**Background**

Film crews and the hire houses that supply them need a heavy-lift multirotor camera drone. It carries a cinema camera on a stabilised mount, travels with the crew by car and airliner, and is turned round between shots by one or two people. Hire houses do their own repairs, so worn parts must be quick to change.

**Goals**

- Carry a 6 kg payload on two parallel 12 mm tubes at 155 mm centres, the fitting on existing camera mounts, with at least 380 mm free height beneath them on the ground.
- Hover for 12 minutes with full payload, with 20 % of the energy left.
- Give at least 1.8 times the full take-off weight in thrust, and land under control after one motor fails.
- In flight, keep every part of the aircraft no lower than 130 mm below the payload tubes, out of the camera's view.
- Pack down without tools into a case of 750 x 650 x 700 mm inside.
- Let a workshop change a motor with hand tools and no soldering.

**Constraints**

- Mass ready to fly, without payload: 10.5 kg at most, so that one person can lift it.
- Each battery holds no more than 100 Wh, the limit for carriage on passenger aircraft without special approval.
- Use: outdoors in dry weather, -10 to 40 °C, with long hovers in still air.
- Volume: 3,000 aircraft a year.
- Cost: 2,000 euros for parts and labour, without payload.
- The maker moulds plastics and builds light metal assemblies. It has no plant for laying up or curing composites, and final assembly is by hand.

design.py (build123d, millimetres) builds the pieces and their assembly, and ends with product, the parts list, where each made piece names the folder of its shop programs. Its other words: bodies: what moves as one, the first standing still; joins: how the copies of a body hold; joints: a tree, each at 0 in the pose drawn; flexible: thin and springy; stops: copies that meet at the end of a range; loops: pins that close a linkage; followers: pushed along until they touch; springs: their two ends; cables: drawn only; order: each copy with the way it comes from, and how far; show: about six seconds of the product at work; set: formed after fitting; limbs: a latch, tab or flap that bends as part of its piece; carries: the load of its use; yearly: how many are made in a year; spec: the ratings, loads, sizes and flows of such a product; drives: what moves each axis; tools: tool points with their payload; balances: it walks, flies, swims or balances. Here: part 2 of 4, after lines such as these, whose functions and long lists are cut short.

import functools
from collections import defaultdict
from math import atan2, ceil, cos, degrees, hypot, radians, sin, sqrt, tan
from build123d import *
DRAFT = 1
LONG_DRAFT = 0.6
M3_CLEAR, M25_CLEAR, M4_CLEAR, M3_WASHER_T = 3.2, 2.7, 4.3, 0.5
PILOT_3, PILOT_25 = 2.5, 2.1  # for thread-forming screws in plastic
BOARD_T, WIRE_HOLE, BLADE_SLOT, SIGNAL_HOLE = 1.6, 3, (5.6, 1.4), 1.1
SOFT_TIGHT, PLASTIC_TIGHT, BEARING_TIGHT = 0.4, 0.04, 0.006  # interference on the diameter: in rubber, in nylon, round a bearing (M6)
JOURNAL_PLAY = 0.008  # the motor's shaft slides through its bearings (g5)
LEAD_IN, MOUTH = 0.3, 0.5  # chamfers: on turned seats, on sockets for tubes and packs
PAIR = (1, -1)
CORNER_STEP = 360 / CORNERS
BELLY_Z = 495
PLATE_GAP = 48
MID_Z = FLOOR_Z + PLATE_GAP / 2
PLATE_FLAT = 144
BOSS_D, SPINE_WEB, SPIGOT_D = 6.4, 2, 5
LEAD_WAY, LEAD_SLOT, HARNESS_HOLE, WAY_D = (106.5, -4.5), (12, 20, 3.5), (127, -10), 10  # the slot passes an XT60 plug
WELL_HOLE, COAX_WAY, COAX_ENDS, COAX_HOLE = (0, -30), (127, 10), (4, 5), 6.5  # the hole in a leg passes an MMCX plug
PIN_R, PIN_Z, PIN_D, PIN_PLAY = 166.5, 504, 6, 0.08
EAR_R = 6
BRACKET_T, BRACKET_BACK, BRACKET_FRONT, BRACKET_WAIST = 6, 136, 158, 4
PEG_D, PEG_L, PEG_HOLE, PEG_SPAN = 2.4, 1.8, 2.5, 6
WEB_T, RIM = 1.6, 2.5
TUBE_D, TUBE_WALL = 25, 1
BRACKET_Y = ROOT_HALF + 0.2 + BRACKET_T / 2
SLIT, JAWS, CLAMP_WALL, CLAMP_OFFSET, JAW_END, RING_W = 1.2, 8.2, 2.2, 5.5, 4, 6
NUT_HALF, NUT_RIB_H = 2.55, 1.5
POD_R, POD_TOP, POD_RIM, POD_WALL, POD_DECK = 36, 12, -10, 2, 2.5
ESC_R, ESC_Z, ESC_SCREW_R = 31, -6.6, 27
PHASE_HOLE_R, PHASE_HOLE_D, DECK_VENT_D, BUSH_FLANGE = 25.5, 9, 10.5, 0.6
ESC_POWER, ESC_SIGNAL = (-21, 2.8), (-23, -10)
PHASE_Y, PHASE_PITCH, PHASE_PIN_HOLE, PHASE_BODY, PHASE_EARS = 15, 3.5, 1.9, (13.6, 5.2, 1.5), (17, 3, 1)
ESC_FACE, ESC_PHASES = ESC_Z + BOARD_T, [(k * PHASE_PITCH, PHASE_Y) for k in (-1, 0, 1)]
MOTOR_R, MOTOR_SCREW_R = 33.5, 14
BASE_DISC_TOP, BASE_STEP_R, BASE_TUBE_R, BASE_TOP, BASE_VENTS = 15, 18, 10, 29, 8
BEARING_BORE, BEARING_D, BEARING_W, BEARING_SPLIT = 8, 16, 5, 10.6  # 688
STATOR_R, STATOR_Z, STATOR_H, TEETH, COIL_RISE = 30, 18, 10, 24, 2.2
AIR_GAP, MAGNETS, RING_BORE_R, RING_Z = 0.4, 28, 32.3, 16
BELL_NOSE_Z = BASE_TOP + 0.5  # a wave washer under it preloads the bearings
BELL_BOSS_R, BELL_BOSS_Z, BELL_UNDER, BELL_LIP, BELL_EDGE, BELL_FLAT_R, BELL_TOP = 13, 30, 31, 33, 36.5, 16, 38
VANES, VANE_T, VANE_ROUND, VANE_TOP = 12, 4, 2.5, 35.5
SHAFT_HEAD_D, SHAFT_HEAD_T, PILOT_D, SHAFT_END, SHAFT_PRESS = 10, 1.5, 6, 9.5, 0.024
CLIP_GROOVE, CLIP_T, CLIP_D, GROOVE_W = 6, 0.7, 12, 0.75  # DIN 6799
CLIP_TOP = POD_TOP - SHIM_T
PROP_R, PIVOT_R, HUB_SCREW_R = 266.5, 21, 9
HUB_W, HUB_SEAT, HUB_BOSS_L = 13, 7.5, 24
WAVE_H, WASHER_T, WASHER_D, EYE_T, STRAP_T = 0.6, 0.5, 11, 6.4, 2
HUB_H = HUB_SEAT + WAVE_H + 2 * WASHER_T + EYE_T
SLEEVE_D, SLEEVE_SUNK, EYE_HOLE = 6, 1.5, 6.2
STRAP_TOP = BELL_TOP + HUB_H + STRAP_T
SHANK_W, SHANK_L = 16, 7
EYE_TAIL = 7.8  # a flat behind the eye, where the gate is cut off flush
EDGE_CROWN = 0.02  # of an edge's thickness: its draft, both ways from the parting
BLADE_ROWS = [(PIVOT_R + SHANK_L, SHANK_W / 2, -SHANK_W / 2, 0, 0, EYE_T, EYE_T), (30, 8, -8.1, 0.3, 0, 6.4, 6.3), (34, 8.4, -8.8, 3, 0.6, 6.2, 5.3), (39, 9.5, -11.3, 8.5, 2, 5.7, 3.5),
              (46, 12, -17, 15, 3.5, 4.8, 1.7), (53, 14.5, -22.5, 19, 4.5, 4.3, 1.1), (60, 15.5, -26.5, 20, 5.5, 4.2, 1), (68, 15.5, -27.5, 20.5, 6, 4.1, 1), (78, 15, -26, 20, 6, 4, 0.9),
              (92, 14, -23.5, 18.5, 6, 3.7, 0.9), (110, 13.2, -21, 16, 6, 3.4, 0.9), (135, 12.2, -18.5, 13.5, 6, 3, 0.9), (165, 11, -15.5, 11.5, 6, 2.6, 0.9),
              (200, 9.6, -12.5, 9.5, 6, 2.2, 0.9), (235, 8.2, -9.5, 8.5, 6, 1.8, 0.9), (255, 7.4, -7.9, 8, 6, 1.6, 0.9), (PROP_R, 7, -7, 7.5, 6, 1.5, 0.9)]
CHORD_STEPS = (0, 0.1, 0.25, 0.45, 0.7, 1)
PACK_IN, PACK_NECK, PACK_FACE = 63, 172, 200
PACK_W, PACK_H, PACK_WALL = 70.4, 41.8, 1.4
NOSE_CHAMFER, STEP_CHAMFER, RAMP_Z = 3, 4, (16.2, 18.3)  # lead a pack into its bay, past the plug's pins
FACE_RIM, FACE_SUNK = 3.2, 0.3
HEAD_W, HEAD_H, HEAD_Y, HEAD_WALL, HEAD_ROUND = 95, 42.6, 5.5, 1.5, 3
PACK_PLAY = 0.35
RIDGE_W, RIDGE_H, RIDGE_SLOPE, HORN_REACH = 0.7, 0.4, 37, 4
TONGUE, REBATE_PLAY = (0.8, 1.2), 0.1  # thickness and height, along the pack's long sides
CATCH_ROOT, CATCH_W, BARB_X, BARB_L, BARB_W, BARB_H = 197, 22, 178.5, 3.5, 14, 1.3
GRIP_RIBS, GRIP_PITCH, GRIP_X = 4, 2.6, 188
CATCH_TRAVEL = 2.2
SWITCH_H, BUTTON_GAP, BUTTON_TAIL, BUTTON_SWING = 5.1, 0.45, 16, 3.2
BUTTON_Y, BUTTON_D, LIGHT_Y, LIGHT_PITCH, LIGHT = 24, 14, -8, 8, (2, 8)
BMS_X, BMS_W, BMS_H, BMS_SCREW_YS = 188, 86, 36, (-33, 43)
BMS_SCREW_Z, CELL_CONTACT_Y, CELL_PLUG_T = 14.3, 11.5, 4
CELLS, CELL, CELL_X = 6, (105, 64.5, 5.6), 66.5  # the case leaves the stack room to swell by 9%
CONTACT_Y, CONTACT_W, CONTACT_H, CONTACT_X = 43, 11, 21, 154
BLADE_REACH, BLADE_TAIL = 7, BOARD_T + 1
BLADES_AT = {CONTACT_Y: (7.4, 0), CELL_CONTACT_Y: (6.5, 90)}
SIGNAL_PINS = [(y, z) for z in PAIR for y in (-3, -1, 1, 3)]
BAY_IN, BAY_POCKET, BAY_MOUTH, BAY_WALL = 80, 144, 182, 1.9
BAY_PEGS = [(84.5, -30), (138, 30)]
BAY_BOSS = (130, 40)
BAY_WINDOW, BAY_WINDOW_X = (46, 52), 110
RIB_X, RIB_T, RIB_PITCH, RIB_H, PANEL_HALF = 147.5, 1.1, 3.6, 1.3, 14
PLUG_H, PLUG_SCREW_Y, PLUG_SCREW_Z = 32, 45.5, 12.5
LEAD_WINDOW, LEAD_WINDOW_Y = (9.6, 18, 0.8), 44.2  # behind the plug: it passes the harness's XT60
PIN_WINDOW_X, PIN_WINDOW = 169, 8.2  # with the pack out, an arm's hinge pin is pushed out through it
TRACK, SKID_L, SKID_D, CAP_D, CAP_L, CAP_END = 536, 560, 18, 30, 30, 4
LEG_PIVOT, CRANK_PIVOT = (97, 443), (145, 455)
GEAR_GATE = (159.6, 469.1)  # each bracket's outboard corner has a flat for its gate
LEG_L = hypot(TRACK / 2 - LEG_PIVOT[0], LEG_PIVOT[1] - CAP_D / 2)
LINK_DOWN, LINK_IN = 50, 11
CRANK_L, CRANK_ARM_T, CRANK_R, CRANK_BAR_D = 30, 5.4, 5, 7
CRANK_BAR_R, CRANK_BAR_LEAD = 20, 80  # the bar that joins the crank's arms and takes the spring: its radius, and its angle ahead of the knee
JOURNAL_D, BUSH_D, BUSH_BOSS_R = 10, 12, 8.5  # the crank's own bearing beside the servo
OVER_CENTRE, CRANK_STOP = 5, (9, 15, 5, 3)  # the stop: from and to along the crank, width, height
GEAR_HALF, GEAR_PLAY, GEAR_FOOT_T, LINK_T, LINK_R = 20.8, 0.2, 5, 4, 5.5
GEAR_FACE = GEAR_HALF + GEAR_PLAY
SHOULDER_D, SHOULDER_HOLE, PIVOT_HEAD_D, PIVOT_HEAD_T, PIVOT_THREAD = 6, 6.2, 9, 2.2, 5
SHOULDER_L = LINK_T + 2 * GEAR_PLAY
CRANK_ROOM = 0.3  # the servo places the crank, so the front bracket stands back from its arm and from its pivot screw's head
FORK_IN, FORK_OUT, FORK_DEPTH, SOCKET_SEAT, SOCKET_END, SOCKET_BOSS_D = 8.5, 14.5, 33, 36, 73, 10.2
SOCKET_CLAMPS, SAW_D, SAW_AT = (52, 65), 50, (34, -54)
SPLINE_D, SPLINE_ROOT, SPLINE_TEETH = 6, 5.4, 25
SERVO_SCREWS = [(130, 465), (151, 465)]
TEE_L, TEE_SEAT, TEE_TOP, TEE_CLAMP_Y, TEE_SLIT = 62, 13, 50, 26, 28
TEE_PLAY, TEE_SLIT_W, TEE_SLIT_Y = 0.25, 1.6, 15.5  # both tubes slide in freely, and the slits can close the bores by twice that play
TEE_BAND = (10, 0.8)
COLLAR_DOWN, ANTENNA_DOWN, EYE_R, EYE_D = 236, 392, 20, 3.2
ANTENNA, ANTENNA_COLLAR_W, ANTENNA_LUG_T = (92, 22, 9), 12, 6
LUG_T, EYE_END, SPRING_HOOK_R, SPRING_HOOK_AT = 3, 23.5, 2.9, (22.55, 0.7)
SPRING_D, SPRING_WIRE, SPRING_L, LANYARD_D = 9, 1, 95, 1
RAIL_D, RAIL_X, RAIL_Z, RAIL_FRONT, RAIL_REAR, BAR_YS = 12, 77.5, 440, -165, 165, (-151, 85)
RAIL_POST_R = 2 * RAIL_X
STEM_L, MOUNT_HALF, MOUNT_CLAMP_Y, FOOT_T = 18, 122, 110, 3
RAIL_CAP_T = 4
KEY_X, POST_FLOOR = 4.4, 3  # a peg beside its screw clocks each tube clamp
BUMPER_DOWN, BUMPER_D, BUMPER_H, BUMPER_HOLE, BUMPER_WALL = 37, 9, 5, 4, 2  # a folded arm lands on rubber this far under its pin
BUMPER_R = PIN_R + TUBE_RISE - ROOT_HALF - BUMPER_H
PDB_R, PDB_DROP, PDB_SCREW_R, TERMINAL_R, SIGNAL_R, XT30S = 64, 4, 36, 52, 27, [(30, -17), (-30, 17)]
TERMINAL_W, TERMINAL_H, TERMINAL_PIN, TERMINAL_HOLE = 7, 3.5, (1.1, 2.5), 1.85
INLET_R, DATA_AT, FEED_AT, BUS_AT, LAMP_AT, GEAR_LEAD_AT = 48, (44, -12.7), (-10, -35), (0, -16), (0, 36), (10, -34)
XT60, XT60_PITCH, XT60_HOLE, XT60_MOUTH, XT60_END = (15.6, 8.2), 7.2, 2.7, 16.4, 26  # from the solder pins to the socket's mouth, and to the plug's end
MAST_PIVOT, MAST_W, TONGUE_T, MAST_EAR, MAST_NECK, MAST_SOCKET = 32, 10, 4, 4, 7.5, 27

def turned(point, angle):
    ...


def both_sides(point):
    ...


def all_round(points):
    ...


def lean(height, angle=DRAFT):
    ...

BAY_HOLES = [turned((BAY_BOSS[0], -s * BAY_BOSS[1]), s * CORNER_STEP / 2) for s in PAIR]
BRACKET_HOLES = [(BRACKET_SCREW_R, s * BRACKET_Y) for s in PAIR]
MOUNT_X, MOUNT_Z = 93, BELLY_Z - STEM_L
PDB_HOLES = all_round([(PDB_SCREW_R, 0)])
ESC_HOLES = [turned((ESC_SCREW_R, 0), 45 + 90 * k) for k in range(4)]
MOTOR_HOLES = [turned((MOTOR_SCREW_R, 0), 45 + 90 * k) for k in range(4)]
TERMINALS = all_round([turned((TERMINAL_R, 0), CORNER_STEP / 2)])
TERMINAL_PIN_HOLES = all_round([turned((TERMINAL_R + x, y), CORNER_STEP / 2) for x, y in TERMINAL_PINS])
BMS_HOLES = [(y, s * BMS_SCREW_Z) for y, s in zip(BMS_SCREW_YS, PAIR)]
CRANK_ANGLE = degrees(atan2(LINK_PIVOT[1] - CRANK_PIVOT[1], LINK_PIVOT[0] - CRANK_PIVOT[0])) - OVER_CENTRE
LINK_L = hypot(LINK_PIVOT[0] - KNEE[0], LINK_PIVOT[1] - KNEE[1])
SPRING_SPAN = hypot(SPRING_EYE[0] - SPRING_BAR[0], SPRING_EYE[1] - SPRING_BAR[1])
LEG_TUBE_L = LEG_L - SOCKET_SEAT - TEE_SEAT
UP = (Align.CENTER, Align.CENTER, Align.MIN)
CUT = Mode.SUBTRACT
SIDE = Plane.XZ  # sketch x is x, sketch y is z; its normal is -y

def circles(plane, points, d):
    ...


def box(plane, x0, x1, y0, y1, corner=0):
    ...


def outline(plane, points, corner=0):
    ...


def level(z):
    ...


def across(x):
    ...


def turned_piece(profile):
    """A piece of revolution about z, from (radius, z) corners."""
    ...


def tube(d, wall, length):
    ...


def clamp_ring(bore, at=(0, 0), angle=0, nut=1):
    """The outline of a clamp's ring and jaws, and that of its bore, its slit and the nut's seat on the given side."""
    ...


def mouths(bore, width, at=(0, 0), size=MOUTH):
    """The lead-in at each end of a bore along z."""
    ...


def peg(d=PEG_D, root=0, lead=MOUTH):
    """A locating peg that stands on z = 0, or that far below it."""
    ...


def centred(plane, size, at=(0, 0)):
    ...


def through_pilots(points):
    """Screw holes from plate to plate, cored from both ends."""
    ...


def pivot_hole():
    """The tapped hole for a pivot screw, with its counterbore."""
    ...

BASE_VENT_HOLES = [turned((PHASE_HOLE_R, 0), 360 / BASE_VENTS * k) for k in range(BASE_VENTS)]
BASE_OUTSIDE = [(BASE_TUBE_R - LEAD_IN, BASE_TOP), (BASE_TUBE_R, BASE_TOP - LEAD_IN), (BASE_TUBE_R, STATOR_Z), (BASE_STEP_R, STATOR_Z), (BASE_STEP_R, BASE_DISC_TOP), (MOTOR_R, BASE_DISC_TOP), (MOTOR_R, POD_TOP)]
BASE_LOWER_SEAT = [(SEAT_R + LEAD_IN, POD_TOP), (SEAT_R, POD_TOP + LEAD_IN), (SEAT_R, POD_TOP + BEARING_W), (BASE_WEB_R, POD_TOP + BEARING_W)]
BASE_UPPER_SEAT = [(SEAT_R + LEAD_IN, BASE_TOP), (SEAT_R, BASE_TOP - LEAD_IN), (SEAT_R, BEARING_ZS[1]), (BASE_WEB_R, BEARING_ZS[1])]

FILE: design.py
def make_motor_base():
    with BuildPart() as base:
        revolve(outline(SIDE, BASE_OUTSIDE + BASE_LOWER_SEAT + BASE_UPPER_SEAT[::-1]), Axis.Z)
        extrude(circles(level(POD_TOP), BASE_VENT_HOLES, PHASE_HOLE_D), BASE_DISC_TOP - POD_TOP, mode=CUT)
        extrude(circles(level(POD_TOP), MOTOR_HOLES, 3), STATOR_Z - POD_TOP, mode=CUT)
    return base.part


def make_stator():
    with BuildPart() as stator:  # 24 wound teeth
        with BuildSketch(level(STATOR_Z)):
            Circle(STATOR_R)
            Circle(STATOR_R - 1.2, mode=CUT)
            with PolarLocations(STATOR_R, TEETH, 180 / TEETH):
                Rectangle(4, 1.6, mode=CUT)
            Circle(BASE_STEP_R + 1)
            with PolarLocations((BASE_STEP_R + STATOR_R) / 2 - 0.3, TEETH):
                Rectangle(STATOR_R - BASE_STEP_R - 1, 2.4)
            Circle(BASE_TUBE_R + 0.02, mode=CUT)
        extrude(amount=STATOR_H)
        with BuildSketch(level(STATOR_Z - COIL_RISE)):
            with PolarLocations((BASE_STEP_R + STATOR_R) / 2, TEETH):
                Trapezoid(6.4, 8.6, 83, rotation=90)
        extrude(amount=STATOR_H + 2 * COIL_RISE)
    return stator.part


def make_magnet_ring():
    with BuildPart() as ring:
        extrude(circles(level(RING_Z), [(0, 0)], 2 * MOTOR_R), BELL_LIP - RING_Z)
        extrude(circles(level(RING_Z), [(0, 0)], 2 * RING_BORE_R + 0.04), BELL_LIP - RING_Z, mode=CUT)
        with BuildSketch(level(STATOR_Z)):  # 28 magnets
            with PolarLocations(STATOR_R + AIR_GAP, MAGNETS):
                Rectangle(2.2, 5.6, align=(Align.MIN, Align.CENTER))
        extrude(amount=STATOR_H)
    return ring.part


HUB_HOLES = [(s * HUB_SCREW_R, 0) for s in PAIR]
PIVOT_HOLES = [(s * PIVOT_R, 0) for s in PAIR]
BELL_NOSE_R, BELL_RECESS_R = BEARING_SPLIT / 2 - 0.2, SHAFT_HEAD_D / 2 + 0.1
BELL_UNDERSIDE = [(BEARING_BORE / 2, BELL_NOSE_Z), (BELL_NOSE_R, BELL_NOSE_Z), (BELL_NOSE_R, BELL_BOSS_Z), (BELL_BOSS_R, BELL_BOSS_Z), (BELL_BOSS_R + 1, BELL_UNDER), (RING_BORE_R - LEAD_IN, BELL_UNDER),
                  (RING_BORE_R, BELL_UNDER + LEAD_IN), (RING_BORE_R, BELL_LIP), (MOTOR_R, BELL_LIP), (MOTOR_R, BELL_EDGE)]
BELL_CROWN = [(BELL_FLAT_R, BELL_TOP), (BELL_FLAT_R + 1, BELL_TOP - 1), (MOTOR_R, BELL_EDGE)]
BELL_RECESS = [(BELL_RECESS_R, BELL_TOP), (BELL_RECESS_R, BELL_TOP - SHAFT_HEAD_T), (BEARING_BORE / 2, BELL_TOP - SHAFT_HEAD_T)]


def air_way():
    """The corners of the wedge that, grown by VANE_ROUND, lies between two vanes."""
    half = 180 / VANES
    nose, end = (VANE_T / 2 + VANE_ROUND) / sin(radians(half)), MOTOR_R + 2 * VANE_ROUND
    return [(nose, 0)] + both_sides((end, lean(end - nose, half)))


def make_bell():
    with BuildPart() as bell:
        revolve(outline(SIDE, BELL_UNDERSIDE + BELL_CROWN[1::-1] + BELL_RECESS), Axis.Z)
        extrude(circles(level(BELL_NOSE_Z), HUB_HOLES, 3), BELL_TOP - BELL_NOSE_Z, mode=CUT)
        with BuildSketch(mode=Mode.PRIVATE) as way:
            add(outline(Plane.XY, air_way()))
            offset(amount=VANE_ROUND)
        with BuildSketch(level(BELL_UNDER)):
            with PolarLocations(0, VANES):
                add(way.sketch)
        extrude(amount=VANE_TOP - BELL_UNDER, mode=CUT)
    return bell.part


def shaft_profile(stock=0):
    r, seat, pilot, e = (BEARING_BORE - JOURNAL_PLAY) / 2 + stock, (BEARING_BORE + SHAFT_PRESS) / 2 + stock, PILOT_D / 2 - 0.02, LEAD_IN
    groove, collar = CLIP_TOP - GROOVE_W, BELL_TOP - SHAFT_HEAD_T
    return [(0, SHAFT_END), (r - e, SHAFT_END), (r, SHAFT_END + e), (r, groove), (CLIP_GROOVE / 2, groove), (CLIP_GROOVE / 2, CLIP_TOP), (r, CLIP_TOP), (r, BELL_NOSE_Z), (seat, BELL_NOSE_Z + 0.2), (seat, collar),
            (SHAFT_HEAD_D / 2, collar), (SHAFT_HEAD_D / 2, BELL_TOP), (pilot, BELL_TOP), (pilot, STRAP_TOP - e), (pilot - e, STRAP_TOP), (0, STRAP_TOP)]


def make_motor_shaft():
    return turned_piece(shaft_profile())


def hub_outline(span=2 * PIVOT_R):
    with BuildSketch() as sketch:
        SlotCenterToCenter(span, HUB_W)
    return sketch.sketch


def make_hub():
    with BuildPart() as hub:
        extrude(hub_outline(), HUB_SEAT)
        extrude(hub_outline(HUB_BOSS_L - HUB_W), HUB_H)
        for points, d in (([(0, 0)], PILOT_D), (HUB_HOLES, M3_CLEAR), (PIVOT_HOLES, 4)):
            extrude(circles(Plane.XY, points, d), HUB_H, mode=CUT)
        extrude(circles(level(HUB_SEAT), PIVOT_HOLES, SLEEVE_D), -SLEEVE_SUNK, mode=CUT)
    return hub.part


STRAP_HOLES = {PILOT_D + 0.2: [(0, 0)], M3_CLEAR: HUB_HOLES, M4_CLEAR: PIVOT_HOLES}


def make_strap():
    with BuildPart() as strap:
        extrude(hub_outline(), STRAP_T)
        for d, points in STRAP_HOLES.items():
            extrude(circles(Plane.XY, points, d), STRAP_T, mode=CUT)
    return strap.part


def camber_line(r, lead, trail, pitch, camber, *_):
    """From the leading to the trailing edge; the section's middle lies level with the pivot."""
    rise = camber / 100 * (lead - trail) / cos(radians(pitch)) ** 2
    return [(lead + (trail - lead) * s, lean(lead + (trail - lead) * s, pitch) + rise * (4 * s * (1 - s) - 2 / 3)) for s in CHORD_STEPS]


def aerofoil(row):
    """One section of a blade: hollow below, crowned above, with a crowned land at each edge."""
    r, *_, thick, edge = row
    halves = [(edge + (thick - edge) * 2.6 * s ** 0.5 * (1 - s) * (1 - 0.25 * (1 - s) ** 8)) / 2 for s in CHORD_STEPS]
    top, bottom = ([(y, z + side * half) for (y, z), half in zip(camber_line(*row), halves)] for side in PAIR)
    with BuildSketch(across(r - PIVOT_R)) as section:
        with BuildLine():
            Spline(*top)
            SagittaArc(top[-1], bottom[-1], -EDGE_CROWN * edge)
            Spline(*bottom[::-1])
            SagittaArc(bottom[0], top[0], -EDGE_CROWN * edge)
        make_face()
    return section.sketch


@functools.cache
def make_blade_ccw():
    w, t = SHANK_W / 2, EYE_T / 2
    with BuildPart() as blade:
        with BuildSketch(Plane.YZ) as half:
            with BuildLine():
                Polyline((w, -t), (0, -t), (0, t), (w, t))
                SagittaArc((w, t), (w, -t), EDGE_CROWN * EYE_T)
            make_face()
        revolve(axis=Axis.Z, revolution_arc=180)
        with BuildSketch(Plane.YZ):
            add(half.sketch_local)
            mirror(about=Plane.YZ)
        extrude(amount=SHANK_L)
        loft([aerofoil(row) for row in BLADE_ROWS])
        Cylinder(EYE_HOLE / 2, EYE_T, mode=CUT)
        extrude(centred(across(-EYE_TAIL), (SHANK_W, EYE_T)), -1, mode=CUT)
    return blade.part


def make_blade_cw():
    with BuildPart() as blade:
        add(mirror(make_blade_ccw(), Plane.XZ, mode=Mode.PRIVATE))
    return blade.part


# ---------------------------------------------------------------- packs and bays
HEAD_YS = (HEAD_Y - HEAD_W / 2, HEAD_Y + HEAD_W / 2)

HEAD_RIM = PACK_NECK + HEAD_WALL
FACE_IN = PACK_FACE - HEAD_WALL


def pack_section(x, more=0):
    return box(across(x), -PACK_W / 2 - more, PACK_W / 2 + more, -PACK_H / 2 - more, PACK_H / 2 + more, max(3 + more, 1))


def pack_body(inset=0, start=PACK_NECK):
    """The case's outside, from its neck to its chamfered nose, or with an inset the room in it."""
    knee, end = PACK_IN + NOSE_CHAMFER + 0.4 * inset, PACK_IN + inset
    narrow = -inset - lean(start - knee, LONG_DRAFT)
    with BuildPart() as body:
        loft([pack_section(start, -inset), pack_section(knee, narrow), pack_section(end, narrow - knee + end)], ruled=True)
    return body.part


def head_section(x, more=0):
    return box(across(x), HEAD_YS[0] - more, HEAD_YS[1] + more, -HEAD_H / 2 - more, HEAD_H / 2 + more, HEAD_ROUND + more)


def contact_section(x, more=0, y=CONTACT_Y):
    return centred(across(x), (CONTACT_W + 2 * more, CONTACT_H + 2 * more), (y, 0))


def bay_room():
    """All that the pack, its head and the contacts take, with the holes for the plug's leads and screws."""
    back, side, outer = BAY_POCKET + BAY_WALL, PACK_W / 2 + PACK_PLAY, CONTACT_Y + CONTACT_W / 2 + 1
    with BuildPart() as room:
        extrude(box(across(PACK_NECK), side - 5, outer, -PACK_H / 2, PACK_H / 2, 2), back - PACK_NECK, taper=LONG_DRAFT)
        # Above and below the plug, a ramp turns the pack's nose away from the pins.
        slope = outline(Plane.XY, [(back - 1, outer + 1), (PACK_NECK + 0.5, outer + 1), (PACK_NECK - 0.5 - outer + side - 2, side - 2), (back - 1, side - 2)])
        for s in PAIR:
            rib = extrude(box(across(back), side - 3, outer + 2, s * RAMP_Z[0], s * RAMP_Z[1]), PACK_NECK - back, taper=LONG_DRAFT, mode=Mode.PRIVATE)
            add(rib & extrude(slope, PACK_H, both=True, mode=Mode.PRIVATE), mode=CUT)
        extrude(pack_section(PACK_NECK, PACK_PLAY), BAY_IN - 1 - PACK_NECK, taper=LONG_DRAFT)
        loft([box(across(PACK_NECK - run), run - STEP_CHAMFER - side, 5 - side, run / 10 - PACK_H / 2 + 0.5, PACK_H / 2 - 0.5 - run / 10, 1) for run in (0, STEP_CHAMFER + 1)])
        extrude(head_section(BAY_MOUTH, PACK_PLAY + lean(BAY_MOUTH - PACK_NECK, LONG_DRAFT)), PACK_NECK - BAY_MOUTH, taper=LONG_DRAFT)
        loft([head_section(BAY_MOUTH, PACK_PLAY + MOUTH), head_section(BAY_MOUTH - MOUTH, PACK_PLAY)])
        extrude(centred(across(back), LEAD_WINDOW, (LEAD_WINDOW_Y, 0)), -BAY_WALL - 0.5)
        extrude(circles(across(back), both_sides((PLUG_SCREW_Y, PLUG_SCREW_Z)), M25_CLEAR), -BAY_WALL - 0.5)
    return room.part


def catch_windows(reach=4):
    with BuildPart() as windows:
        for y, s in zip(HEAD_YS, PAIR):
            extrude(box(SIDE.offset(-y), BARB_X - BARB_L - 0.5, BARB_X + 0.3, -BARB_W / 2 - 0.5, BARB_W / 2 + 0.5), s * reach)
    return windows.part


def pin_window(reach=15):
    z, half = PIN_Z - MID_Z, PIN_WINDOW / 2
    with BuildPart() as window:
        extrude(box(SIDE.offset(PACK_W / 2 - 3.2), PIN_WINDOW_X - half, PIN_WINDOW_X + half, z - half, z + half), reach)
    return window.part


def make_bay():
    half, wall = PLATE_GAP / 2, BAY_WALL + PACK_PLAY
    side, pocket, collar = PACK_W / 2 + wall, CONTACT_Y + CONTACT_W / 2 + 1 + BAY_WALL, PACK_NECK - BAY_WALL
    narrow = side - lean(PACK_NECK - BAY_IN, LONG_DRAFT)
    left, right = HEAD_YS[0] - wall, HEAD_YS[1] + wall
    with BuildPart() as bay:
        extrude(outline(Plane.XY, [(BAY_IN, -narrow), (collar + 1 - STEP_CHAMFER, -side), (collar, 1 - STEP_CHAMFER - side), (collar, left), (BAY_MOUTH, left), (BAY_MOUTH, right), (collar, right),
                                   (collar - 1, pocket), (BAY_POCKET, pocket), (BAY_POCKET, side - 0.3), (BAY_IN, narrow)]), half, both=True, taper=LONG_DRAFT)
        bosses = [(BAY_BOSS[0], s * BAY_BOSS[1]) for s in PAIR]
        extrude(circles(Plane.XY, bosses, BOSS_D + 0.6), half, both=True, taper=LONG_DRAFT)
        add(through_pilots(bosses), mode=CUT)
        add(bay_room(), mode=CUT)
        add([catch_windows(), pin_window()], mode=CUT)
        with BuildSketch(Plane.XY, mode=Mode.PRIVATE) as grooves:
            add(box(Plane.XY, BAY_IN + 2, PLATE_FLAT - 1, 2 - narrow, narrow - 2, 2))
            add(box(Plane.XY, RIB_X, collar - 3, HEAD_Y - PANEL_HALF, HEAD_Y + PANEL_HALF))
            for k in range(6):
                x = RIB_X + k * RIB_PITCH
                add(box(Plane.XY, x, x + RIB_PITCH - RIB_T, 1.8 - side, HEAD_Y - PANEL_HALF - RIB_T))
                add(box(Plane.XY, x, x + RIB_PITCH - RIB_T, HEAD_Y + PANEL_HALF + RIB_T, pocket - (12 if 0 < k < 4 else 1.8)))
        with BuildSketch(Plane.XY, mode=Mode.PRIVATE) as collar_grooves:
            for k in range(3):
                x = collar + RIB_T + k * RIB_PITCH
                for y0, y1 in ((left + 2.5, HEAD_Y - PANEL_HALF - RIB_T), (HEAD_Y - PANEL_HALF, HEAD_Y + PANEL_HALF), (HEAD_Y + PANEL_HALF + RIB_T, right - 2.5)):
                    add(box(Plane.XY, x, x + RIB_PITCH - RIB_T, y0, y1))
        for s in PAIR:
            extrude(Pos(0, 0, s * half) * grooves.sketch, -s * RIB_H, mode=CUT)
            extrude(Pos(0, 0, s * half) * collar_grooves.sketch, -s * RIB_H / 2, mode=CUT)
        extrude(box(Plane.XY, BAY_WINDOW_X - BAY_WINDOW[0] / 2, BAY_WINDOW_X + BAY_WINDOW[0] / 2, -BAY_WINDOW[1] / 2, BAY_WINDOW[1] / 2, 5), half, both=True, mode=CUT)
        add([Pos(*p, -half) * Rot(180, 0, 0) * peg(root=RIB_H) for p in BAY_PEGS])
    return bay.part


def pack_panels(depth):
    """The shallow triangle and trapezium sunk in each broad face of a pack."""
    x0, x1, y = PACK_IN + 11, PACK_NECK - 14, PACK_W / 2 - 8
    with BuildPart() as panels:
        for s in PAIR:
            face = Plane((PACK_NECK, 0, s * PACK_H / 2), x_dir=(1, 0, s * lean(1, LONG_DRAFT)), z_dir=(-s * lean(1, LONG_DRAFT), 0, 1))
            for corners in ([(x0, -y), (x0, y), (x0 + 52, -y)], [(x0 + 10, y), (x1, y), (x1, -y), (x0 + 62, -y)]):
                extrude(outline(face.offset(-s * 0.25), [(x - PACK_NECK, v) for x, v in corners], 2), s * depth)
    return panels.part


def weld_ridges():
    """Round the four corners of the case's flange, next to the catches: there the horn bears on the flange's back, 1.5 from the seam."""
    with BuildPart() as ridges:
        extrude(head_section(HEAD_RIM, (RIDGE_W - HEAD_WALL) / 2), RIDGE_H, taper=RIDGE_SLOPE)
        extrude(head_section(HEAD_RIM, (-RIDGE_W - HEAD_WALL) / 2), RIDGE_H, taper=-RIDGE_SLOPE, mode=CUT)
        for size in ((PACK_W - 2 * HORN_REACH, 2 * HEAD_H), (2 * HEAD_W, CATCH_W + 3 * SLIT)):
            extrude(centred(across(HEAD_RIM), size), RIDGE_H, mode=CUT)
    return ridges.part


def seam_tongues(play=0):
    """Between the welds they hold the head's long walls flush with the case's."""
    half, inside, (thick, high) = PACK_W / 2 - HORN_REACH - 1 + play, PACK_H / 2 - PACK_WALL, TONGUE
    with BuildPart() as tongues:
        for s in PAIR:
            extrude(box(across(HEAD_RIM), -half, half, s * inside, s * (inside + thick + play)), high + 2 * play)
    return tongues.part


def make_pack_case():
    with BuildPart() as case:
        add(pack_body())
        extrude(head_section(PACK_NECK), HEAD_WALL)
        for s in PAIR:  # lips that locate the head
            extrude(box(across(HEAD_RIM), HEAD_YS[0] + HEAD_WALL + 0.15, HEAD_YS[0] + HEAD_WALL + 1.3, s * (CATCH_W / 2 + 2), s * (HEAD_H / 2 - HEAD_ROUND - 0.5)), 1.5)
            extrude(box(across(HEAD_RIM), PACK_W / 2 + 2, HEAD_YS[1] - HEAD_ROUND, s * (HEAD_H / 2 - HEAD_WALL - 0.15), s * (HEAD_H / 2 - HEAD_WALL - 1.3)), 1.5)
        backstop = HEAD_YS[0] + HEAD_WALL + CATCH_TRAVEL  # keeps one catch from being bent too far, as the socket does the other
        extrude(box(across(HEAD_RIM), backstop, backstop + HEAD_WALL, -BARB_W / 2 - 1, BARB_W / 2 + 1), 2.8)
        add(pack_body(PACK_WALL, HEAD_RIM), mode=CUT)
        add([weld_ridges(), seam_tongues()])
        for y in (-20, 0, 20):  # the cells stand on these ribs
            extrude(centred(across(CELL_X), (RIB_T, PACK_H - 2 * NOSE_CHAMFER - 2.6), (y, 0)), PACK_IN + PACK_WALL / 2 - CELL_X)
        extrude(contact_section(PACK_NECK, 0.2), HEAD_WALL, mode=CUT)
        add(pack_panels(1), mode=CUT)
    return case.part


LIGHT_YS = [LIGHT_Y + (k - 1.5) * LIGHT_PITCH for k in range(4)]


def make_pack_head():
    with BuildPart() as head:
        extrude(head_section(HEAD_RIM), PACK_FACE - HEAD_RIM, taper=LONG_DRAFT)
        chamfer(head.faces().sort_by(Axis.X)[-1].edges(), 0.8)
        for y, s in zip(HEAD_YS, PAIR):  # a squeeze catch in each end: barb, grip ribs, and the slots that free it
            extrude(outline(Plane.XY, [(BARB_X - BARB_L, y + s * 0.5), (BARB_X - BARB_L, y), (BARB_X - 0.6, y - s * BARB_H), (BARB_X, y - s * BARB_H), (BARB_X, y + s * 0.5)]), BARB_W / 2, both=True)
            with BuildSketch(SIDE.offset(-y - s * 0.5)):
                with Locations((GRIP_X, 0)):
                    with GridLocations(GRIP_PITCH, 1, GRIP_RIBS, 1):
                        SlotOverall(CATCH_W - 3, 1.2, rotation=90)
            extrude(amount=s * 1.2)
            for z in (CATCH_W / 2, -CATCH_W / 2 - SLIT):
                extrude(box(SIDE.offset(-y), HEAD_RIM, CATCH_ROOT, z, z + SLIT), 2, both=True, mode=CUT)
            extrude(box(SIDE.offset(-y), HEAD_RIM, HEAD_RIM + 0.5, -CATCH_W / 2, CATCH_W / 2), 2, both=True, mode=CUT)
        extrude(head_section(HEAD_RIM, -HEAD_WALL), FACE_IN - HEAD_RIM, taper=LONG_DRAFT, mode=CUT)
        add(seam_tongues(REBATE_PLAY), mode=CUT)
        extrude(circles(across(FACE_IN), BMS_HOLES, 5.2), BMS_X + BOARD_T - FACE_IN, taper=DRAFT)
        extrude(circles(across(BMS_X + BOARD_T), BMS_HOLES, PILOT_25 + 0.1), FACE_IN - BMS_X - BOARD_T - 0.3, taper=LONG_DRAFT, mode=CUT)
        with BuildSketch(across(FACE_IN)):
            with Locations((BUTTON_Y, 0)):
                Circle(BUTTON_D / 2 + 0.3)
            with Locations(*[(y, 0) for y in LIGHT_YS]):
                Rectangle(LIGHT[0] + 0.1, LIGHT[1] + 0.1)
        extrude(amount=HEAD_WALL, mode=CUT)
        with BuildSketch(across(PACK_FACE)):  # the face is sunk inside a rim, but for a ring round the button
            add(centred(Plane.XY, (HEAD_W - 2 * FACE_RIM, HEAD_H - 2 * FACE_RIM, 1.5), (HEAD_Y, 0)))
            with Locations((BUTTON_Y, 0)):
                Circle(BUTTON_D / 2 + FACE_RIM, mode=CUT)
        extrude(amount=-FACE_SUNK, mode=CUT)
    return head.part


BUTTON_BACK = FACE_IN - 1.4


def make_pack_button():
    """A cap on a springy tail, whose end is welded behind the pack's face."""
    back, tail = BUTTON_BACK, BUTTON_Y - BUTTON_TAIL
    with BuildPart() as button:
        extrude(circles(across(back), [(BUTTON_Y, 0)], BUTTON_D), PACK_FACE - back)
        chamfer(button.faces().sort_by(Axis.X)[-1].edges(), 0.4)
        extrude(box(across(back), tail, BUTTON_Y, -2, 2), 1)
        extrude(box(across(back), tail, tail + 3, -5, 5), FACE_IN - back)
        extrude(centred(across(FACE_IN), (RIDGE_W, 8), (tail + 1.5, 0)), RIDGE_H, taper=RIDGE_SLOPE)
        extrude(circles(across(back), [(BUTTON_Y, 0)], 3), BMS_X + BOARD_T + SWITCH_H + BUTTON_GAP - back)
    return button.part


def make_light_guide():
    with BuildPart() as guide:
        extrude(box(across(FACE_IN), LIGHT_YS[0] - 2.5, LIGHT_YS[-1] + 2.5, -LIGHT[1] / 2 - 2, LIGHT[1] / 2 + 2, 1), -1.5)
        with BuildSketch(across(FACE_IN)):
            with Locations(*[(y, 0) for y in LIGHT_YS]):
                Rectangle(*LIGHT)
        extrude(amount=HEAD_WALL)
    return guide.part


def contact_blades(x, y=CONTACT_Y):
    """Two power blades, with eight signal pins between them."""
    span, angle = BLADES_AT[y]
    with BuildSketch(across(x)) as blades:
        with Locations(*both_sides((y, span))):
            Rectangle(5, 1, rotation=angle)
        with Locations(*[(y + u, z) for u, z in SIGNAL_PINS]):
            Rectangle(0.7, 0.7)
    return blades.sketch


def make_cells():
    """The tabs, balance taps and thermistor end in a socket, which the pack's board enters as the head is put on."""
    length, width, thick = CELL
    mouth = BMS_X - CELL_PLUG_T - 0.3
    with BuildPart() as cells:
        for k in range(CELLS):
            extrude(box(across(CELL_X), -width / 2, width / 2, (k - CELLS / 2) * thick, (k + 1 - CELLS / 2) * thick, 1.5), length)
        extrude(contact_section(mouth, y=CELL_CONTACT_Y), CELL_X + length - mouth)
        extrude(contact_blades(mouth, CELL_CONTACT_Y), -BLADE_REACH, mode=CUT)
    return cells.part


def make_cell_plug():
    with BuildPart() as plug:
        extrude(contact_section(BMS_X, y=CELL_CONTACT_Y), -CELL_PLUG_T)
        extrude(contact_blades(BMS_X + BLADE_TAIL, CELL_CONTACT_Y), -BLADE_TAIL - CELL_PLUG_T - BLADE_REACH)
    return plug.part


def make_bay_plug():
    back = BAY_POCKET + BAY_WALL
    with BuildPart() as plug:
        extrude(centred(across(back), (CONTACT_W, PLUG_H, 1), (CONTACT_Y, 0)), CONTACT_X - back)
        extrude(contact_blades(CONTACT_X), BLADE_REACH)
        extrude(circles(across(back), both_sides((PLUG_SCREW_Y, PLUG_SCREW_Z)), 2.5), 7, mode=CUT)
    return plug.part


def make_pack_socket():
    with BuildPart() as socket:
        extrude(contact_section(CONTACT_X + 0.3), BMS_X - CONTACT_X - 0.3)
        extrude(contact_blades(CONTACT_X), BLADE_REACH + 1, mode=CUT)
        extrude(contact_blades(BMS_X), BLADE_TAIL)
    return socket.part


def make_pack_board():
    with BuildPart() as board:
        extrude(centred(Plane.XY, (BMS_W, BMS_H), (HEAD_Y, 0)), BOARD_T)
        extrude(circles(Plane.XY, BMS_HOLES, M25_CLEAR), BOARD_T, mode=CUT)
        with BuildSketch():
            for y, (span, angle) in BLADES_AT.items():
                with Locations(*both_sides((y, span))):
                    SlotOverall(*BLADE_SLOT, rotation=angle)
                with Locations(*[(y + u, z) for u, z in SIGNAL_PINS]):
                    Circle(SIGNAL_HOLE / 2)
        extrude(amount=BOARD_T, mode=CUT)
    return board.part


def make_esc_board():
    with BuildPart() as board:
        Cylinder(ESC_R, BOARD_T, align=UP)
        for points, d in ((ESC_HOLES, M25_CLEAR), (both_sides(ESC_POWER), WIRE_HOLE), (ESC_PHASES, PHASE_PIN_HOLE)):
            extrude(circles(Plane.XY, points, d), BOARD_T, mode=CUT)
    return board.part


def make_power_board():
    """Its parts face down, so that its y is the frame's -y."""
    with BuildPart() as board:
        Cylinder(PDB_R, BOARD_T, align=UP)
        for points, d in ((PDB_HOLES + TERMINALS, M3_CLEAR), (TERMINAL_PIN_HOLES, TERMINAL_HOLE), (all_round(both_sides((INLET_R, XT60_PITCH / 2))), XT60_HOLE), ([(WELL_HOLE[0], -WELL_HOLE[1])], WAY_D)):
            extrude(circles(Plane.XY, points, d), BOARD_T, mode=CUT)
    return board.part


# ---------------------------------------------------------------- landing gear and payload rails
FOOT_X, FOOT_Y = BAY_HOLES[0]
FOOT_OUT = FOOT_Y - GEAR_FACE - BRACKET_T / 2
MOUNT_CLAMP_X = MOUNT_X - RAIL_D / 2 - CLAMP_OFFSET


def gear_bracket(side, servo, machined):
    """Sketched in the frame's x and z; its foot stands out on the given side. On the servo's side a bush for the crank's journal takes the place of the pivot screw."""
    (ax, az), (bx, bz), half = LEG_PIVOT, CRANK_PIVOT, BRACKET_T / 2
    ring, slit = clamp_ring(RAIL_D, (MOUNT_X, MOUNT_Z), 180, -1)
    start, end, width, height = CRANK_STOP
    crank_stop = [(bx + x, bz + z) for x, z in (turned(p, CRANK_ANGLE) for p in ((start, -CRANK_R), (end, -CRANK_R), (end, -CRANK_R - width), (start, -CRANK_R - width)))]
    pockets = [[(111, 491.5), (154, 491.5), (156.5, 472), (150, 471), (128, 471), (111, 474)], [(92, 467), (104.5, 467), (100, 450), (94.5, 450)]]
    with BuildPart() as bracket:
        with BuildSketch():
            add(outline(Plane.XY, [(MOUNT_X, MOUNT_Z + 7), (108, BELLY_Z), (156, BELLY_Z), (160, 468), (bx + 5, bz - 4), (bx - 13, bz - 12), (bx - 20, bz - 3), (121, 462), (108, 467), (ax + 5.5, az - 1), (ax - 5.5, az), (MOUNT_X - 4, MOUNT_Z - 6)], 2))
            with Locations(LEG_PIVOT):
                Circle(EAR_R + 0.5)
            with Locations(CRANK_PIVOT):
                Circle(BUSH_BOSS_R if servo else EAR_R + 0.5)
            with Locations(GEAR_GATE):
                Rectangle(2, 8, align=(Align.MIN, Align.CENTER), mode=CUT)
            add(ring)
            add(slit, mode=CUT)
        extrude(amount=half, both=True)
        add(mouths(RAIL_D, BRACKET_T, (MOUNT_X, MOUNT_Z)), mode=CUT)
        for s in PAIR:
            for pocket in pockets:
                extrude(outline(level(s * half), pocket, 1.5), -s * (BRACKET_T - WEB_T) / 2, mode=CUT)
        room = 0 if servo else CRANK_ROOM
        if room:
            extrude(circles(level(-side * half), [CRANK_PIVOT], 2 * (CRANK_L + CRANK_R)), side * room, mode=CUT)
        extrude(outline(level(side * (room - half)), crank_stop, 0.5), height + room, dir=(0, 0, -side))
        extrude(outline(level(side * (2 - half)), [(bx - 10, bz + 4), (bx - 20, bz + 4), (bx - 14, bz - 8), (bx - 8, bz - 6)], 1.5), side * (BRACKET_T - 2), taper=-DRAFT, mode=CUT)
        extrude(box(Plane.XY, FOOT_X - 9, FOOT_X + 9, BELLY_Z - GEAR_FOOT_T, BELLY_Z), side * half)
        extrude(box(level(side * half), FOOT_X - 9, FOOT_X + 9, BELLY_Z - GEAR_FOOT_T, BELLY_Z), side * (FOOT_OUT + 4 - half), taper=LONG_DRAFT)
        sunk = [LEG_PIVOT] if servo else [LEG_PIVOT, CRANK_PIVOT]
        extrude(circles(level(side * half), sunk, PIVOT_HEAD_D + 0.6), side * (LINK_T - BRACKET_T), mode=CUT)
        extrude(circles(Plane.XY, sunk, SHOULDER_HOLE), half, both=True, mode=CUT)
        if servo:
            extrude(circles(Plane.XY, [CRANK_PIVOT], BUSH_D - PLASTIC_TIGHT), half, both=True, mode=CUT)
            add(mouths(BUSH_D, BRACKET_T, CRANK_PIVOT, LEAD_IN), mode=CUT)
            extrude(circles(level(-side * half), SERVO_SCREWS, 6.2), side * 2, mode=CUT)
        else:
            extrude(circles(level(side * half), [CRANK_PIVOT], PIVOT_HEAD_D + 0.6), side * (LINK_T - CRANK_ROOM - BRACKET_T), mode=CUT)
        extrude(circles(Plane.XY, SERVO_SCREWS, M3_CLEAR if servo else PILOT_3), half, both=True, mode=CUT)
        if machined:
            extrude(circles(SIDE.offset(-MOUNT_Z), [(MOUNT_CLAMP_X, 0)], M25_CLEAR), JAWS, both=True, mode=CUT)
            extrude(circles(SIDE.offset(-BELLY_Z), [(FOOT_X, side * FOOT_OUT)], M3_CLEAR), GEAR_FOOT_T + 1, mode=CUT)
    return bracket.part


def make_front_bracket_left(machined=True):
    return gear_bracket(1, False, machined)


def make_front_bracket_right(machined=True):
    return gear_bracket(-1, False, machined)


def make_servo_bracket_left(machined=True):
    return gear_bracket(-1, True, machined)


def make_servo_bracket_right(machined=True):
    return gear_bracket(1, True, machined)


SOCKET_CLAMP_X = TUBE_D / 2 + CLAMP_OFFSET
SOCKET_PIVOTS = [(0, 0), (-LINK_IN, -LINK_DOWN)]
SOCKET_TAP = 6.2


def fork_gap(top=EAR_R):
    with BuildPart() as gap:
        extrude(box(level(-FORK_DEPTH), -TUBE_D, TUBE_D, -FORK_IN, FORK_IN), FORK_DEPTH + top, taper=-DRAFT)
    return gap.part


def make_leg_socket(machined=True):
    """z runs up the leg to its pivot, x outward."""
    r = TUBE_D / 2 + CLAMP_WALL
    with BuildPart() as socket:
        extrude(circles(level(-FORK_DEPTH), [(0, 0)], 2 * r), FORK_DEPTH - SOCKET_END)
        extrude(outline(SIDE, [(-4.5, 0), (-10, -FORK_DEPTH), (0, -LINK_DOWN + 4), (10, -FORK_DEPTH), (4.5, 0)]), FORK_OUT, both=True, taper=DRAFT)
        extrude(circles(SIDE, SOCKET_PIVOTS, SOCKET_BOSS_D), GEAR_HALF, both=True, taper=DRAFT)
        extrude(box(SIDE, 0, SOCKET_CLAMP_X + JAW_END, 5 - SOCKET_CLAMPS[0], -4 - SOCKET_CLAMPS[1], 2), JAWS / 2, both=True, taper=DRAFT)
        for x0, x1 in ((TUBE_D / 2, SOCKET_CLAMP_X - NUT_HALF), (SOCKET_CLAMP_X + NUT_HALF, SOCKET_CLAMP_X + JAW_END - 0.1)):
            extrude(box(SIDE.offset(JAWS / 2), x0, x1, 2 - SOCKET_CLAMPS[0], -2 - SOCKET_CLAMPS[1]), NUT_RIB_H)
        add(fork_gap(), mode=CUT)
        extrude(circles(level(-SOCKET_END), [(0, 0)], TUBE_D - 0.7), SOCKET_END - SOCKET_SEAT, taper=DRAFT, mode=CUT)
        add(turned_piece([(0, -SOCKET_END), (TUBE_D / 2 + MOUTH, -SOCKET_END), (TUBE_D / 2 - MOUTH, 2 * MOUTH - SOCKET_END), (0, 2 * MOUTH - SOCKET_END)]), mode=CUT)
        extrude(circles(level(-SOCKET_SEAT), [(0, 0)], WAY_D), SOCKET_SEAT - FORK_DEPTH, mode=CUT)
        if machined:
            extrude(circles(level(-SOCKET_SEAT), [(0, 0)], TUBE_D), SOCKET_SEAT - SOCKET_END, mode=CUT)
            with BuildSketch(SIDE):
                with Locations((SAW_AT[0], SAW_AT[1] - SAW_D / 2)):
                    SlotCenterToCenter(SAW_D, SAW_D, rotation=90)
            extrude(amount=SLIT / 2, both=True, mode=CUT)
            extrude(circles(SIDE, [(SOCKET_CLAMP_X, -z) for z in SOCKET_CLAMPS], M25_CLEAR), JAWS / 2, both=True, mode=CUT)
            for x, z in SOCKET_PIVOTS:
                for s in PAIR:
                    add(Location((x, s * GEAR_HALF, z), (-s * 90, 0, 0)) * pivot_hole(), mode=CUT)
    return socket.part


def spline_outline():
    return [turned(((SPLINE_ROOT if k % 2 else SPLINE_D) / 2, 0), 180 * k / SPLINE_TEETH) for k in range(2 * SPLINE_TEETH)]


CRANK_KNEE, CRANK_INNER = turned((CRANK_L, 0), -CRANK_BAR_LEAD), GEAR_HALF - CRANK_ARM_T
JOURNAL_END, JOURNAL_R = GEAR_FACE + BRACKET_T - 0.3, JOURNAL_D / 2 - 0.02


def crank_gap(s):
    """The room between the crank's arms, above or below the plane of its pivot and bar."""
    with BuildPart() as gap:
        extrude(box(Plane.XY, -2 * CRANK_L, 2 * CRANK_L, -CRANK_INNER, CRANK_INNER), s * 2 * CRANK_L, taper=-LONG_DRAFT)
    return gap.part


def crank_pivots(side):
    """Where pivot screws go in, and from which side."""
    return [((0, 0), -side)] + [(CRANK_KNEE, s) for s in PAIR]


def gear_crank(side, machined):
    """Two arms and the bar that joins them, which lies on x; it turns about y. On the given side it has a journal, and in that the servo's spline."""
    corners = [(0, 0), CRANK_KNEE, (CRANK_BAR_R, 0)]
    with BuildPart() as crank:
        for s in PAIR:
            with BuildSketch(SIDE.offset(s * CRANK_INNER)):
                add(outline(Plane.XY, corners))
                offset(amount=CRANK_R + lean(CRANK_ARM_T - 2.8))
            extrude(amount=s * CRANK_ARM_T, taper=DRAFT)
            extrude(circles(SIDE.offset(s * CRANK_INNER), corners[:1], BUSH_D + 1), s * CRANK_ARM_T, taper=DRAFT)
        add([crank_gap(s) for s in PAIR], mode=CUT)
        extrude(circles(SIDE, corners[2:], CRANK_BAR_D), CRANK_INNER + 1, both=True)
        journal, cast = (JOURNAL_R, 0) if machined else (JOURNAL_R + 0.3, DRAFT)
        extrude(circles(SIDE.offset(-side * GEAR_HALF), corners[:1], 2 * journal), -side * (JOURNAL_END - GEAR_HALF), taper=cast)
        if machined:
            extrude(outline(SIDE, spline_outline()), -side * JOURNAL_END, mode=CUT)
            for (x, z), s in crank_pivots(side):
                add(Location((x, s * GEAR_HALF, z), (-s * 90, 0, 0)) * pivot_hole(), mode=CUT)
        else:
            extrude(circles(SIDE.offset(-side * JOURNAL_END), corners[:1], SPLINE_ROOT - 0.8), side * (JOURNAL_END - CRANK_INNER + 1), taper=DRAFT, mode=CUT)
    return crank.part


def make_crank_left(machined=True):
    return gear_crank(1, machined)


def make_crank_right(machined=True):
    return gear_crank(-1, machined)


def make_link():
    with BuildPart() as link:
        with BuildSketch():
            with Locations((LINK_L / 2, 0)):
                SlotCenterToCenter(LINK_L, 2 * LINK_R)
        extrude(amount=LINK_T / 2, both=True)
        extrude(circles(Plane.XY, [(0, 0), (LINK_L, 0)], SHOULDER_HOLE), LINK_T, both=True, mode=CUT)
        for s in PAIR:
            extrude(box(level(s * LINK_T / 2), LINK_R + 1, LINK_L - LINK_R - 1, 2 - LINK_R, LINK_R - 2, 2), -s, mode=CUT)
    return link.part


PIVOT_KEY, PIVOT_KEY_DEPTH = 3, 2


def pivot_screw_profile(thread_r=2):
    head, end = PIVOT_HEAD_D / 2, -SHOULDER_L - PIVOT_THREAD
    return [(0, end), (thread_r - 0.3, end), (thread_r, end + 0.3), (thread_r, -SHOULDER_L), (SHOULDER_D / 2, -SHOULDER_L), (SHOULDER_D / 2, 0), (head, 0), (head, PIVOT_HEAD_T - 1), (head - 1, PIVOT_HEAD_T), (0, PIVOT_HEAD_T)]


def make_pivot_screw():
    with BuildPart() as screw:
        revolve(outline(SIDE, pivot_screw_profile()), Axis.Z)
        with BuildSketch(level(PIVOT_HEAD_T)):
            RegularPolygon(PIVOT_KEY / 2, 6, major_radius=False)
        extrude(amount=-PIVOT_KEY_DEPTH, mode=CUT)
    return screw.part


COAX_HOLE_Z = LEG_L - TEE_SEAT - ANTENNA_DOWN + 20


def make_leg_tube():
    with BuildPart() as leg:
        add(tube(TUBE_D, TUBE_WALL, LEG_TUBE_L))
        extrude(circles(Plane.YZ, [(0, COAX_HOLE_Z)], COAX_HOLE), -TUBE_D, mode=CUT)
    return leg.part

TEE_CLAMPS = [(TUBE_D / 2 + CLAMP_OFFSET, TEE_TOP - 6)] + [(s * TEE_CLAMP_Y, SKID_D / 2 + CLAMP_OFFSET) for s in PAIR]


def tee_seat(more=0):
    r = (TUBE_D + TEE_PLAY) / 2 + more
    return turned_piece([(0, 0), (SKID_D / 2 - 2 + more, 0), (r - 1.5, TEE_SEAT - more), (r, TEE_SEAT - more), (r, TEE_TOP - MOUTH), (r + MOUTH, TEE_TOP), (0, TEE_TOP)])


def tee_sleeve(s, more=0):
    """The skid's seat, from the middle to one end."""
    r, end = (SKID_D + TEE_PLAY) / 2 + more, s * TEE_L / 2
    with BuildPart() as seat:
        revolve(outline(Plane.XY, [(0, 0), (r, 0), (r, end - s * MOUTH), (r + MOUTH, end), (0, end)]), Axis.Y)
    return seat.part


def make_tee():
    """z runs up the leg from the skid's axis, y along the skid."""
    r, sleeve = TUBE_D / 2 + CLAMP_WALL, SKID_D / 2 + CLAMP_WALL
    with BuildPart() as tee:
        extrude(circles(SIDE, [(0, 0)], 2 * sleeve), TEE_L / 2, both=True)
        for s in PAIR:
            extrude(circles(SIDE.offset(s * TEE_L / 2), [(0, 0)], 2 * (sleeve + TEE_BAND[1])), -s * TEE_BAND[0])
        revolve(outline(SIDE, [(0, 0), (sleeve - 1, 0), (r, TEE_SEAT - 1), (r, TEE_TOP), (0, TEE_TOP)]), Axis.Z)
        (y, z), jaws = TEE_CLAMPS[0], JAWS / 2
        extrude(box(Plane.YZ, 0, y + JAW_END, z - 5, z + 5, 2), jaws, both=True, taper=DRAFT)
        for s in PAIR:
            extrude(box(across(-jaws), TUBE_D / 2, y + 2, z + s * NUT_HALF, z + s * JAW_END), -NUT_RIB_H)
        extrude(box(Plane.YZ, 0, TUBE_D, TEE_TOP - TEE_SLIT, TEE_TOP), TEE_SLIT_W / 2, both=True, mode=CUT)
        for s, (y, z) in zip(PAIR, TEE_CLAMPS[1:]):
            extrude(box(Plane.YZ, y - 4, y + 4, 0, z + JAW_END, 2), jaws, both=True, taper=DRAFT)
            for z0, z1 in ((SKID_D / 2, z - NUT_HALF), (z + NUT_HALF, z + JAW_END - 0.1)):
                extrude(box(across(-jaws), y - 2, y + 2, z0, z1), -NUT_RIB_H)
            extrude(box(Plane.YZ, s * TEE_SLIT_Y, s * TEE_L, 0, TUBE_D), TEE_SLIT_W / 2, both=True, mode=CUT)
        add(tee_seat(), mode=CUT)
        add([tee_sleeve(s) for s in PAIR], mode=CUT)
        extrude(circles(Plane.YZ, TEE_CLAMPS, M25_CLEAR), jaws, both=True, mode=CUT)
    return tee.part


def make_skid():
    return tube(SKID_D, TUBE_WALL, SKID_L - 2 * CAP_END)


def make_skid_cap():
    """z = 0 is the skid's end."""
    r, neck, mouth, bore = CAP_D / 2, CAP_D / 2 - 3, CAP_END - CAP_L, (SKID_D - SOFT_TIGHT) / 2
    return turned_piece([(0, 0), (bore, 0), (bore, mouth + 0.5), (bore + 0.5, mouth), (neck, mouth), (neck, mouth + 5), (r - 1, mouth + 6), (r, mouth + 8), (r, mouth + 20), (r - 1, mouth + 22),
                         (neck, mouth + 23), (neck, CAP_END - 2), (neck - 2, CAP_END), (0, CAP_END)])


def leg_collar(width, lug_half, lug_t, machined):
    """Clamps on a leg; its eye takes the spring's hook or the antenna's screw."""
    ring, slit = clamp_ring(TUBE_D, angle=180)
    with BuildPart() as collar:
        extrude(ring, width / 2, both=True, taper=LONG_DRAFT)
        extrude(slit, width / 2, both=True, mode=CUT)
        add(mouths(TUBE_D, width), mode=CUT)
        extrude(box(Plane.XY, TUBE_D / 2 + 0.5, EYE_END, -lug_half, lug_half, 2), lug_t / 2, both=True)
        extrude(circles(Plane.XY, [(EYE_R, 0)], EYE_D), width, both=True, mode=CUT)
        if machined:
            extrude(circles(SIDE, [(-SOCKET_CLAMP_X, 0)], M25_CLEAR), JAWS, both=True, mode=CUT)
    return collar.part


def make_spring_collar(machined=True):
    return leg_collar(RING_W, 4, LUG_T, machined)


def make_antenna_collar(machined=True):
    return leg_collar(ANTENNA_COLLAR_W, 6, ANTENNA_LUG_T, machined)


def make_spring():
    """From its lanyard's loop round the crank's bar, at the origin, along z to its hook in the collar's eye."""
    loop_r, wire, hook_r = CRANK_BAR_D / 2 + LANYARD_D / 2 + 0.02, SPRING_WIRE / 2, SPRING_HOOK_R
    coil_end = SPRING_SPAN - hook_r - 3
    with BuildPart() as spring:
        Torus(loop_r, LANYARD_D / 2, rotation=(90, 0, 0))
        extrude(circles(level(loop_r), [(0, 0)], LANYARD_D - 0.1), coil_end - SPRING_L - loop_r)
        extrude(circles(level(coil_end - SPRING_L), [(0, 0)], 3), -8)
        add(Pos(0, 0, coil_end - SPRING_L) * tube(SPRING_D, SPRING_WIRE, SPRING_L))
        for z in (coil_end - SPRING_L, coil_end - SPRING_WIRE):
            extrude(box(level(z), -SPRING_D / 2 + wire, SPRING_D / 2 - wire, -wire, wire), SPRING_WIRE)
        extrude(circles(level(coil_end), [(0, 0)], SPRING_WIRE - 0.1), 3)
        with Locations((0, 0, SPRING_SPAN)):
            Torus(hook_r, wire, rotation=(90, 0, 0))
    return spring.part


def make_tube_clamp(machined=True):
    """Holds a 12 mm tube along z on a stem along y."""
    ring, slit = clamp_ring(RAIL_D)
    with BuildPart() as clamp:
        with BuildSketch():
            add(ring)
            add(box(Plane.XY, -3.5, 3.5, 0, STEM_L))
            add(box(Plane.XY, 0, KEY_X + 2, STEM_L - FOOT_T, STEM_L))
            add(slit, mode=CUT)
        extrude(amount=RING_W / 2, both=True)
        add(mouths(RAIL_D, RING_W), mode=CUT)
        add(Location((KEY_X, STEM_L, 0), (-90, 0, 0)) * peg())
        extrude(circles(SIDE.offset(-STEM_L), [(0, 0)], PILOT_3), STEM_L - RAIL_D / 2 - CLAMP_WALL, mode=CUT)
        if machined:
            extrude(circles(SIDE, [(RAIL_D / 2 + CLAMP_OFFSET, 0)], M25_CLEAR), JAWS, both=True, mode=CUT)
    return clamp.part


RAIL_POST_H = BELLY_Z - RAIL_Z - STEM_L


BUMPER_Z = PIN_Z - BUMPER_DOWN - BELLY_Z


def bumper_room(more=0):
    with BuildPart() as room:
        extrude(box(Plane.XY, RAIL_POST_R + 6 - more, BUMPER_R - BUMPER_WALL + more, -3.3 - more, 3.3 + more, 1), BUMPER_Z - 4 - more, taper=LONG_DRAFT)
    return room.part


def nose_notch(more=0):
    """The landing gear's mount tube slides in over the nose."""
    knee, top = RAIL_POST_R + 9, MOUNT_Z - RAIL_D / 2 - 0.4 - BELLY_Z
    with BuildPart() as notch:
        extrude(outline(SIDE, [(knee - 1, 0), (knee, top), (BUMPER_R + 1 + more, top), (BUMPER_R + 1 + more, 0)]), 6 + more, both=True)
    return notch.part


def make_rail_post(machined=True):
    """In a corner's x and y; it hangs from z = 0. Its hollow nose carries the folded arm's bumper."""
    x = RAIL_POST_R
    with BuildPart() as post:
        extrude(outline(Plane.XY, [(x + 5, -7), (x + 5, 7), (x - 1, BRACKET_Y + 4), (x - 11, BRACKET_Y + 4), (x - 17, 0), (x - 11, -BRACKET_Y - 4), (x - 1, -BRACKET_Y - 4)], 3), -FOOT_T)
        revolve(outline(SIDE, [(x, -FOOT_T), (x + 6, -FOOT_T), (x + 5.5, -FOOT_T - 3), (x + 5, -RAIL_POST_H), (x, -RAIL_POST_H)]), Axis((x, 0, 0), (0, 0, 1)))
        extrude(box(Plane.XY, x, BUMPER_R + lean(-BUMPER_Z, LONG_DRAFT), -5.1, 5.1, 1), BUMPER_Z - 6, taper=LONG_DRAFT)
        add([bumper_room(), nose_notch()], mode=CUT)
        extrude(circles(Plane.XY, [(x, 0)], 7.4), POST_FLOOR - RAIL_POST_H, taper=LONG_DRAFT, mode=CUT)
        extrude(circles(Plane.XY, [(x, 0)] + BRACKET_HOLES, M3_CLEAR), -RAIL_POST_H, mode=CUT)
        with BuildSketch(level(-RAIL_POST_H)):  # one of these notches takes the clamp's peg
            for angle in (2 * CORNER_STEP, -2 * CORNER_STEP):
                with Locations(Location((x, 0), angle) * Pos(KEY_X + 2, 0)):
                    SlotCenterToCenter(4, PEG_HOLE)
        extrude(amount=PEG_L + 0.1, mode=CUT)
        if machined:
            extrude(circles(across(BUMPER_R + 1), [(0, BUMPER_Z)], BUMPER_HOLE), -BUMPER_WALL - 2, mode=CUT)
    return post.part


BAR_CLAMP_X = RAIL_X - RAIL_D / 2 - CLAMP_OFFSET


def make_cross_bar(machined=True):
    rings = [clamp_ring(RAIL_D, (s * RAIL_X, 0), 90 + 90 * s, -s) for s in PAIR]
    inner, top = BAR_CLAMP_X - JAW_END, 9
    with BuildPart() as bar:
        with BuildSketch():
            add(outline(Plane.XY, [(-inner - 1, SLIT / 2), (inner + 1, SLIT / 2), (inner + 1, JAWS / 2 + NUT_RIB_H), (inner - 5, top), (5 - inner, top), (-inner - 1, JAWS / 2 + NUT_RIB_H)]))
            for ring, slit in rings:
                add(ring)
                add(slit, mode=CUT)
        extrude(amount=RING_W / 2, both=True)
        for s in PAIR:
            add(mouths(RAIL_D, RING_W, (s * RAIL_X, 0)), mode=CUT)
            for x0, x1 in ((6 - inner, -20), (-18.5, 18.5), (20, inner - 6)):
                extrude(box(level(s * RING_W / 2), x0, x1, SLIT / 2 + WEB_T, top - WEB_T, 1), -s * (RING_W - WEB_T) / 2, mode=CUT)
        if machined:
            extrude(circles(SIDE, [(s * BAR_CLAMP_X, 0) for s in PAIR], M25_CLEAR), JAWS, both=True, mode=CUT)
    return bar.part


def make_rail():
    return tube(RAIL_D, TUBE_WALL, RAIL_REAR - RAIL_FRONT)


def make_mount_tube():
    return tube(RAIL_D, TUBE_WALL, 2 * MOUNT_HALF)


def make_rail_cap():
    r, bore = RAIL_D / 2, (RAIL_D + SOFT_TIGHT) / 2 - TUBE_WALL
    return turned_piece([(0, 1), (bore - 2, 1), (bore - 1.8, -7), (bore - 0.5, -7), (bore, -6), (bore, 0), (r, 0), (r, RAIL_CAP_T - 2), (r - 2, RAIL_CAP_T), (0, RAIL_CAP_T)])


# ---------------------------------------------------------------- mast
MAST_HALF = TONGUE_T / 2 + MAST_EAR
MAST_TOP = MAST_PIVOT + MAST_W / 2
